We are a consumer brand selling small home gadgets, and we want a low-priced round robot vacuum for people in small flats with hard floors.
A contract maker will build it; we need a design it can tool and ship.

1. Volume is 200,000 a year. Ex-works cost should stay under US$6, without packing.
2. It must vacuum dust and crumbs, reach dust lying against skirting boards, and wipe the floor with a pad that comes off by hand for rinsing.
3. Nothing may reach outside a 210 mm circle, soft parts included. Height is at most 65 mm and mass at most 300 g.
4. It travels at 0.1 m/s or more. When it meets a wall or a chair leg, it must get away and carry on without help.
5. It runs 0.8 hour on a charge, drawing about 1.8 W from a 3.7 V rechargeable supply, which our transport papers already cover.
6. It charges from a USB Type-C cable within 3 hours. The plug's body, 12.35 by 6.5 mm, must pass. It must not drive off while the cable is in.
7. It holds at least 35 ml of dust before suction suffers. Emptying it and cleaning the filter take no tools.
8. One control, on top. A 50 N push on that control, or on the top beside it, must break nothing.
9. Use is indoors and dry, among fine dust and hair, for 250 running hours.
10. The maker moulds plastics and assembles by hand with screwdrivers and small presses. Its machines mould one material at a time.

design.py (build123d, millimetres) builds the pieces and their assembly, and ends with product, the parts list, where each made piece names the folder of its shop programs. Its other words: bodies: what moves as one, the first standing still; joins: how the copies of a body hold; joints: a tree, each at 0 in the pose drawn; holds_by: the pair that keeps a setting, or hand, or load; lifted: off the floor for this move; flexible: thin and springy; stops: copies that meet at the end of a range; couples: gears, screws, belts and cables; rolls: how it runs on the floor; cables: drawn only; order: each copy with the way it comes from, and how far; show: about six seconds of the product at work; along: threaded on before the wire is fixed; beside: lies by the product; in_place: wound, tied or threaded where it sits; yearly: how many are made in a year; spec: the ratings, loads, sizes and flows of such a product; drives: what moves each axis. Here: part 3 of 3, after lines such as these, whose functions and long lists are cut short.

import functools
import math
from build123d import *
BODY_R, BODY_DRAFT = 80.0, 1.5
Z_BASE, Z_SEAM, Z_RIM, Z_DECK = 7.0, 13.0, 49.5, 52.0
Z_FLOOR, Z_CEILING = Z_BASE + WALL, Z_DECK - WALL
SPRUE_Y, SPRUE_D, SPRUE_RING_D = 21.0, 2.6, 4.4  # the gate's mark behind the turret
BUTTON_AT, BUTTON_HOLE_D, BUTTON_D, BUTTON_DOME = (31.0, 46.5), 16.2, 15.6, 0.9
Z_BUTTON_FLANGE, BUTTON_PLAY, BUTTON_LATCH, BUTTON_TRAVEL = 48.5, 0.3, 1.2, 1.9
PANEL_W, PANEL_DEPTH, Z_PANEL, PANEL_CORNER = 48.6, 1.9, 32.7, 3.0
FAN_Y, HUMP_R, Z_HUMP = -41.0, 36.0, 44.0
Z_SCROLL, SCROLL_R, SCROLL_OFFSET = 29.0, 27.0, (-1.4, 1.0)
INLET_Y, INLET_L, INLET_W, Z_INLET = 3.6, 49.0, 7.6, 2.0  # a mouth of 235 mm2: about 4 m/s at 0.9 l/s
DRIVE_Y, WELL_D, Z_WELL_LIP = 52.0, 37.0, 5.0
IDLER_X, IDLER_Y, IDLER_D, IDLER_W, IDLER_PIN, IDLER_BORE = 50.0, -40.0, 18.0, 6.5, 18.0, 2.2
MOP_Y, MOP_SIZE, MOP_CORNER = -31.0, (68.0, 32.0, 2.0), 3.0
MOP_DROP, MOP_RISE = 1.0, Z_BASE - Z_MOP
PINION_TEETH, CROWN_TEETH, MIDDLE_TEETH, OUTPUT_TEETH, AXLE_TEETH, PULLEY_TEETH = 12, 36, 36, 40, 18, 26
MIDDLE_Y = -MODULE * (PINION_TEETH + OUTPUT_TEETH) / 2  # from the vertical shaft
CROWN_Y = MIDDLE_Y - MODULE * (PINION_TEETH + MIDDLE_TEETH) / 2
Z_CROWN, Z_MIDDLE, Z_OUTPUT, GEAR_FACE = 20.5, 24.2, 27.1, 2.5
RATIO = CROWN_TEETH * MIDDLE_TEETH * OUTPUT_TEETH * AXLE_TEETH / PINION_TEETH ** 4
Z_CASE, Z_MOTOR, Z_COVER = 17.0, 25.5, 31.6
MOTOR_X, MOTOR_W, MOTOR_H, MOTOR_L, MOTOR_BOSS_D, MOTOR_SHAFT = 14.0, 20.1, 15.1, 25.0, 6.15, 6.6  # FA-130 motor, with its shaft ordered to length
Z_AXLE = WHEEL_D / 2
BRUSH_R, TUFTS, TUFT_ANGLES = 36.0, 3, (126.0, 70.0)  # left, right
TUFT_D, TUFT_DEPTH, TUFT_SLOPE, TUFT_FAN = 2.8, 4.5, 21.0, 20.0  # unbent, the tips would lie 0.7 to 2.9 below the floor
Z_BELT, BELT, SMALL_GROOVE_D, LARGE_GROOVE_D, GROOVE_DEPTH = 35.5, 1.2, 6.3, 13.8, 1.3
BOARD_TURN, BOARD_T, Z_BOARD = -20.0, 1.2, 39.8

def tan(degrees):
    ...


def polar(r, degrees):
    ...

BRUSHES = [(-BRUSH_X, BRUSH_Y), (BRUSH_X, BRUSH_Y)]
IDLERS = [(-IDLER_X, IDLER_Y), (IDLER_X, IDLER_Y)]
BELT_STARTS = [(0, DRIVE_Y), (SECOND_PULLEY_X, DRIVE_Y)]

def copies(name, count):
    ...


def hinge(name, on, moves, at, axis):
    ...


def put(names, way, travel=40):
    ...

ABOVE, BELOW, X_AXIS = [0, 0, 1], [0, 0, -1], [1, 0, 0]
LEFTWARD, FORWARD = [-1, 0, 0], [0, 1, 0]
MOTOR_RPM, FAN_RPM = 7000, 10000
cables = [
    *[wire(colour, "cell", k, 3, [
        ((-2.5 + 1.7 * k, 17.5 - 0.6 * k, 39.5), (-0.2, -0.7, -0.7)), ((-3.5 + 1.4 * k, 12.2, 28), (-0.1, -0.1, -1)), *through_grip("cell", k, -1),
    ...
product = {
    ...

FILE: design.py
    "joints": [
        hinge("swivel", "frame", "carrier", (0, DRIVE_Y, Z_CASE), ABOVE),
        hinge("axle", "carrier", "wheels", (0, DRIVE_Y, Z_AXLE), LEFTWARD),
        hinge("shaft", "frame", "shaft", (0, DRIVE_Y, Z_OUTPUT), ABOVE),
        hinge("middle gear", "frame", "middle gear", (0, DRIVE_Y + MIDDLE_Y, Z_OUTPUT), ABOVE),
        hinge("crown wheel", "frame", "crown wheel", (0, DRIVE_Y + CROWN_Y, Z_MIDDLE), ABOVE),
        hinge("drive rotor", "frame", "drive rotor", (MOTOR_X, DRIVE_Y + CROWN_Y, Z_MOTOR), X_AXIS),
        hinge("second pulley", "frame", "second pulley", (*BELT_STARTS[1], Z_BELT), ABOVE),
        hinge("left brush", "frame", "left brush", (*BRUSHES[0], Z_CASE), BELOW),
        hinge("right brush", "frame", "right brush", (*BRUSHES[1], Z_CASE), ABOVE),
        hinge("left idler", "frame", "left idler", (*IDLERS[0], IDLER_D / 2), LEFTWARD),
        hinge("right idler", "frame", "right idler", (*IDLERS[1], IDLER_D / 2), LEFTWARD),
        hinge("fan", "frame", "impeller", (0, FAN_Y, Z_SCROLL), ABOVE),
        {"name": "button", "type": "slide", "on": "frame", "moves": "button", "at": [*BUTTON_AT, Z_DECK], "axis": BELOW, "range": [0, BUTTON_TRAVEL],
         "holds_by": ["Switch-1", "Switch plunger-1"]},
        {"name": "mop", "type": "slide", "on": "frame", "moves": "mop", "at": [0, MOP_Y, Z_FLOOR], "axis": ABOVE, "range": [-MOP_DROP, MOP_RISE], "holds_by": "load", "lifted": True},
    ],
    "stops": [
        {"joint": "button", "at": 0, "between": ["Switch plunger-1", "Switch-1"]},
        {"joint": "button", "at": BUTTON_TRAVEL, "between": ["Switch plunger-1", "Switch-1"]},
        *[{"joint": "mop", "at": end, "between": ["Mop plate-1", "Base-1"]} for end in (-MOP_DROP, MOP_RISE)],
    ],
    "couples": [
        # The carrier is a differential: shaft = swivel - 1.5 x axle, so the drive motor turns the swivel too when the body is blocked.
        {"follows": "shaft", "drive": "axle", "ratio": -AXLE_TEETH / PINION_TEETH, "between": ["Shaft pinion-1", "Axle gear-1"]},
        {"follows": "middle gear", "drive": "shaft", "ratio": -OUTPUT_TEETH / PINION_TEETH, "between": ["Middle gear-1", "Output gear-1"]},
        {"follows": "crown wheel", "drive": "middle gear", "ratio": -MIDDLE_TEETH / PINION_TEETH, "between": ["Crown wheel-1", "Middle gear-1"]},
        {"follows": "drive rotor", "drive": "crown wheel", "ratio": CROWN_TEETH / PINION_TEETH, "between": ["Motor pinion-1", "Crown wheel-1"]},
        {"follows": "second pulley", "drive": "shaft", "ratio": -1, "between": ["Gear pulley-2", "Gear pulley-1"]},
        {"follows": "left brush", "drive": "shaft", "between": ["Brush pulley-1", "Gear pulley-1"], "belt": "Left belt-1"},
        {"follows": "right brush", "drive": "second pulley", "between": ["Brush pulley-2", "Gear pulley-2"], "belt": "Right belt-1"},
    ],
    "drives": [
        {"joint": "axle", "by": ["Drive motor-1", "Drive rotor-1"], "rated": 0.01, "peak": 0.04, "speed": round(MOTOR_RPM * 6 / RATIO), "brake": False},
        {"joint": "fan", "by": ["Fan motor-1", "Fan rotor-1"], "rated": 0.0006, "peak": 0.003, "speed": FAN_RPM * 6, "brake": False},
    ],
    "rolls": {"along": FORWARD, "wheels": [["axle", "Tyre-1"], ["axle", "Tyre-2"], ["left idler", "Idler-1"], ["right idler", "Idler-2"]], "driven_by": "axle"},
    "beside": ["Dust lid-1"],
    "cables": cables,
    "order": [
        {"put": ["Base-1"]},
        *[step for k in (1, 2) for step in (
            {"group": f"idler {k}", "steps": [{"put": [f"Idler-{k}"]}, put(f"Idler pin-{k}", X_AXIS, 20)]}, put(f"@idler {k}", BELOW, 20))],
        {"group": "drive", "steps": [
            {"put": ["Gearbox case-1"]},
            put(copies("Gear pin", 2), ABOVE),
            put("Crown wheel-1", ABOVE), put("Middle gear-1", ABOVE),
            {"group": "shaft", "steps": [{"put": ["Vertical shaft-1"]}, put("Output gear-1", BELOW)]},
            put("@shaft", ABOVE), put("Carrier-1", BELOW), put("Shaft pinion-1", BELOW),
            {"group": "drive motor", "steps": [{"put": ["Drive motor-1", "Drive rotor-1"]}, put("Motor pinion-1", LEFTWARD, 15)]},
            put("@drive motor", ABOVE),
            put("Gearbox cover-1", ABOVE), put(copies("Cover screw", 3), ABOVE),
            put("Gear pulley-1", ABOVE), put("Gear pulley-2", ABOVE), put("Pulley pin-1", ABOVE),
            {"group": "axle", "steps": [{"put": ["Axle-1"]}, put("Axle gear-1", LEFTWARD), put("Drive wheel-1", LEFTWARD), put("Tyre-1", LEFTWARD),
                                        put("Drive wheel-2", X_AXIS), put("Tyre-2", X_AXIS)]},
            put("@axle", BELOW), put("Carrier cap-1", BELOW), put(copies("Cap screw", 2), BELOW)]},
        put("@drive", ABOVE, 50), put(copies("Mount screw", 4), ABOVE),
        put(copies("Brush pulley", 2), ABOVE),
        {"put": ["Left belt-1"], "in_place": "wound"}, {"put": ["Right belt-1"], "in_place": "wound"},
        put("Cell-1", ABOVE),
        {"group": "clamp", "steps": [{"put": ["Cell clamp-1"]}, put("Foam pad-1", BELOW, 15)]},
        put("@clamp", ABOVE), put(copies("Clamp screw", 2), ABOVE),
        {"group": "fan", "steps": [{"put": ["Fan housing-1"]}, put(["Fan motor-1", "Fan rotor-1"], BELOW), put(copies("Motor screw", 2), ABOVE), put("Impeller-1", ABOVE)]},
        put("@fan", ABOVE),
        {"group": "board", "steps": [
            {"put": ["Board-1"]}, put(["Switch-1", "Switch plunger-1"], ABOVE, 15), put(["USB socket-1", "Cell socket-1", *copies("Motor socket", 2)], ABOVE, 15)]},
        put("@board", ABOVE, 20), put(copies("Board screw", 2), ABOVE), put("Button-1", ABOVE, 15),
        {"put": ["Cell plug-1", *copies("Motor plug", 2)], "path": [[*polar(6, BOARD_TURN - 90), 0], [0, 0, 20]]},
        {"group": "top", "steps": [{"put": ["Upper shell-1"]}, put("Turret-1", ABOVE), put("Turret screw-1", BELOW, 45), put("Front band-1", BELOW, 45)]},
        put("@top", ABOVE, 50), put(copies("Case screw", 6), BELOW), put(copies("Hump screw", 2), ABOVE),
        *[step for k in (1, 2) for step in (
            {"group": f"brush {k}", "steps": [{"put": [f"Brush hub-{k}"]}, *[
                put(f"Tuft-{TUFTS * (k - 1) + j + 1}", [*polar(1, TUFT_ANGLES[k - 1] + j * 360 / TUFTS), -tan(TUFT_SLOPE)], 10) for j in range(TUFTS)]]},
            put(f"@brush {k}", BELOW, 15), put(f"Brush screw-{k}", BELOW, 15))],
        {"group": "mop", "steps": [{"put": ["Mop plate-1"]}, put("Mop pad-1", BELOW, 15)]},
        put("@mop", BELOW, 15),
        put("Filter-1", ABOVE, 15), put("Filter collar-1", ABOVE, 15),
        put("Dust lid-1", ABOVE, 15),
    ],
    "show": [
        {"move": {"button": BUTTON_TRAVEL}, "seconds": 0.3},
        {"move": {"button": BUTTON_LATCH}, "seconds": 0.1},
        {"move": {"axle": 1080, "fan": 7200}, "seconds": 2.2, "steady": True},
        {"move": {"swivel": 360, "fan": 10800}, "seconds": 1.4, "steady": True},
        {"move": {"axle": 1800, "fan": 16200}, "seconds": 1.6, "steady": True},
        {"move": {"button": BUTTON_TRAVEL}, "seconds": 0.2},
        {"move": {"button": 0}, "seconds": 0.2},
    ],
    "spec": {"grams": 250, "volts": 3.7, "watts": 1.8, "run_hours": 0.8,
             "loads": [{"on": "Button-1", "newtons": 50, "way": BELOW}, {"on": "Upper shell-1", "newtons": 50, "way": BELOW, "at": [0, SPRUE_Y, Z_DECK]}],
             "flows": [{"of": "air", "bar": 0.003, "in": [0, INLET_Y, Z_INLET + 1], "out": [0, 1 - BODY_R, Z_PANEL - 1.5]}]},
}
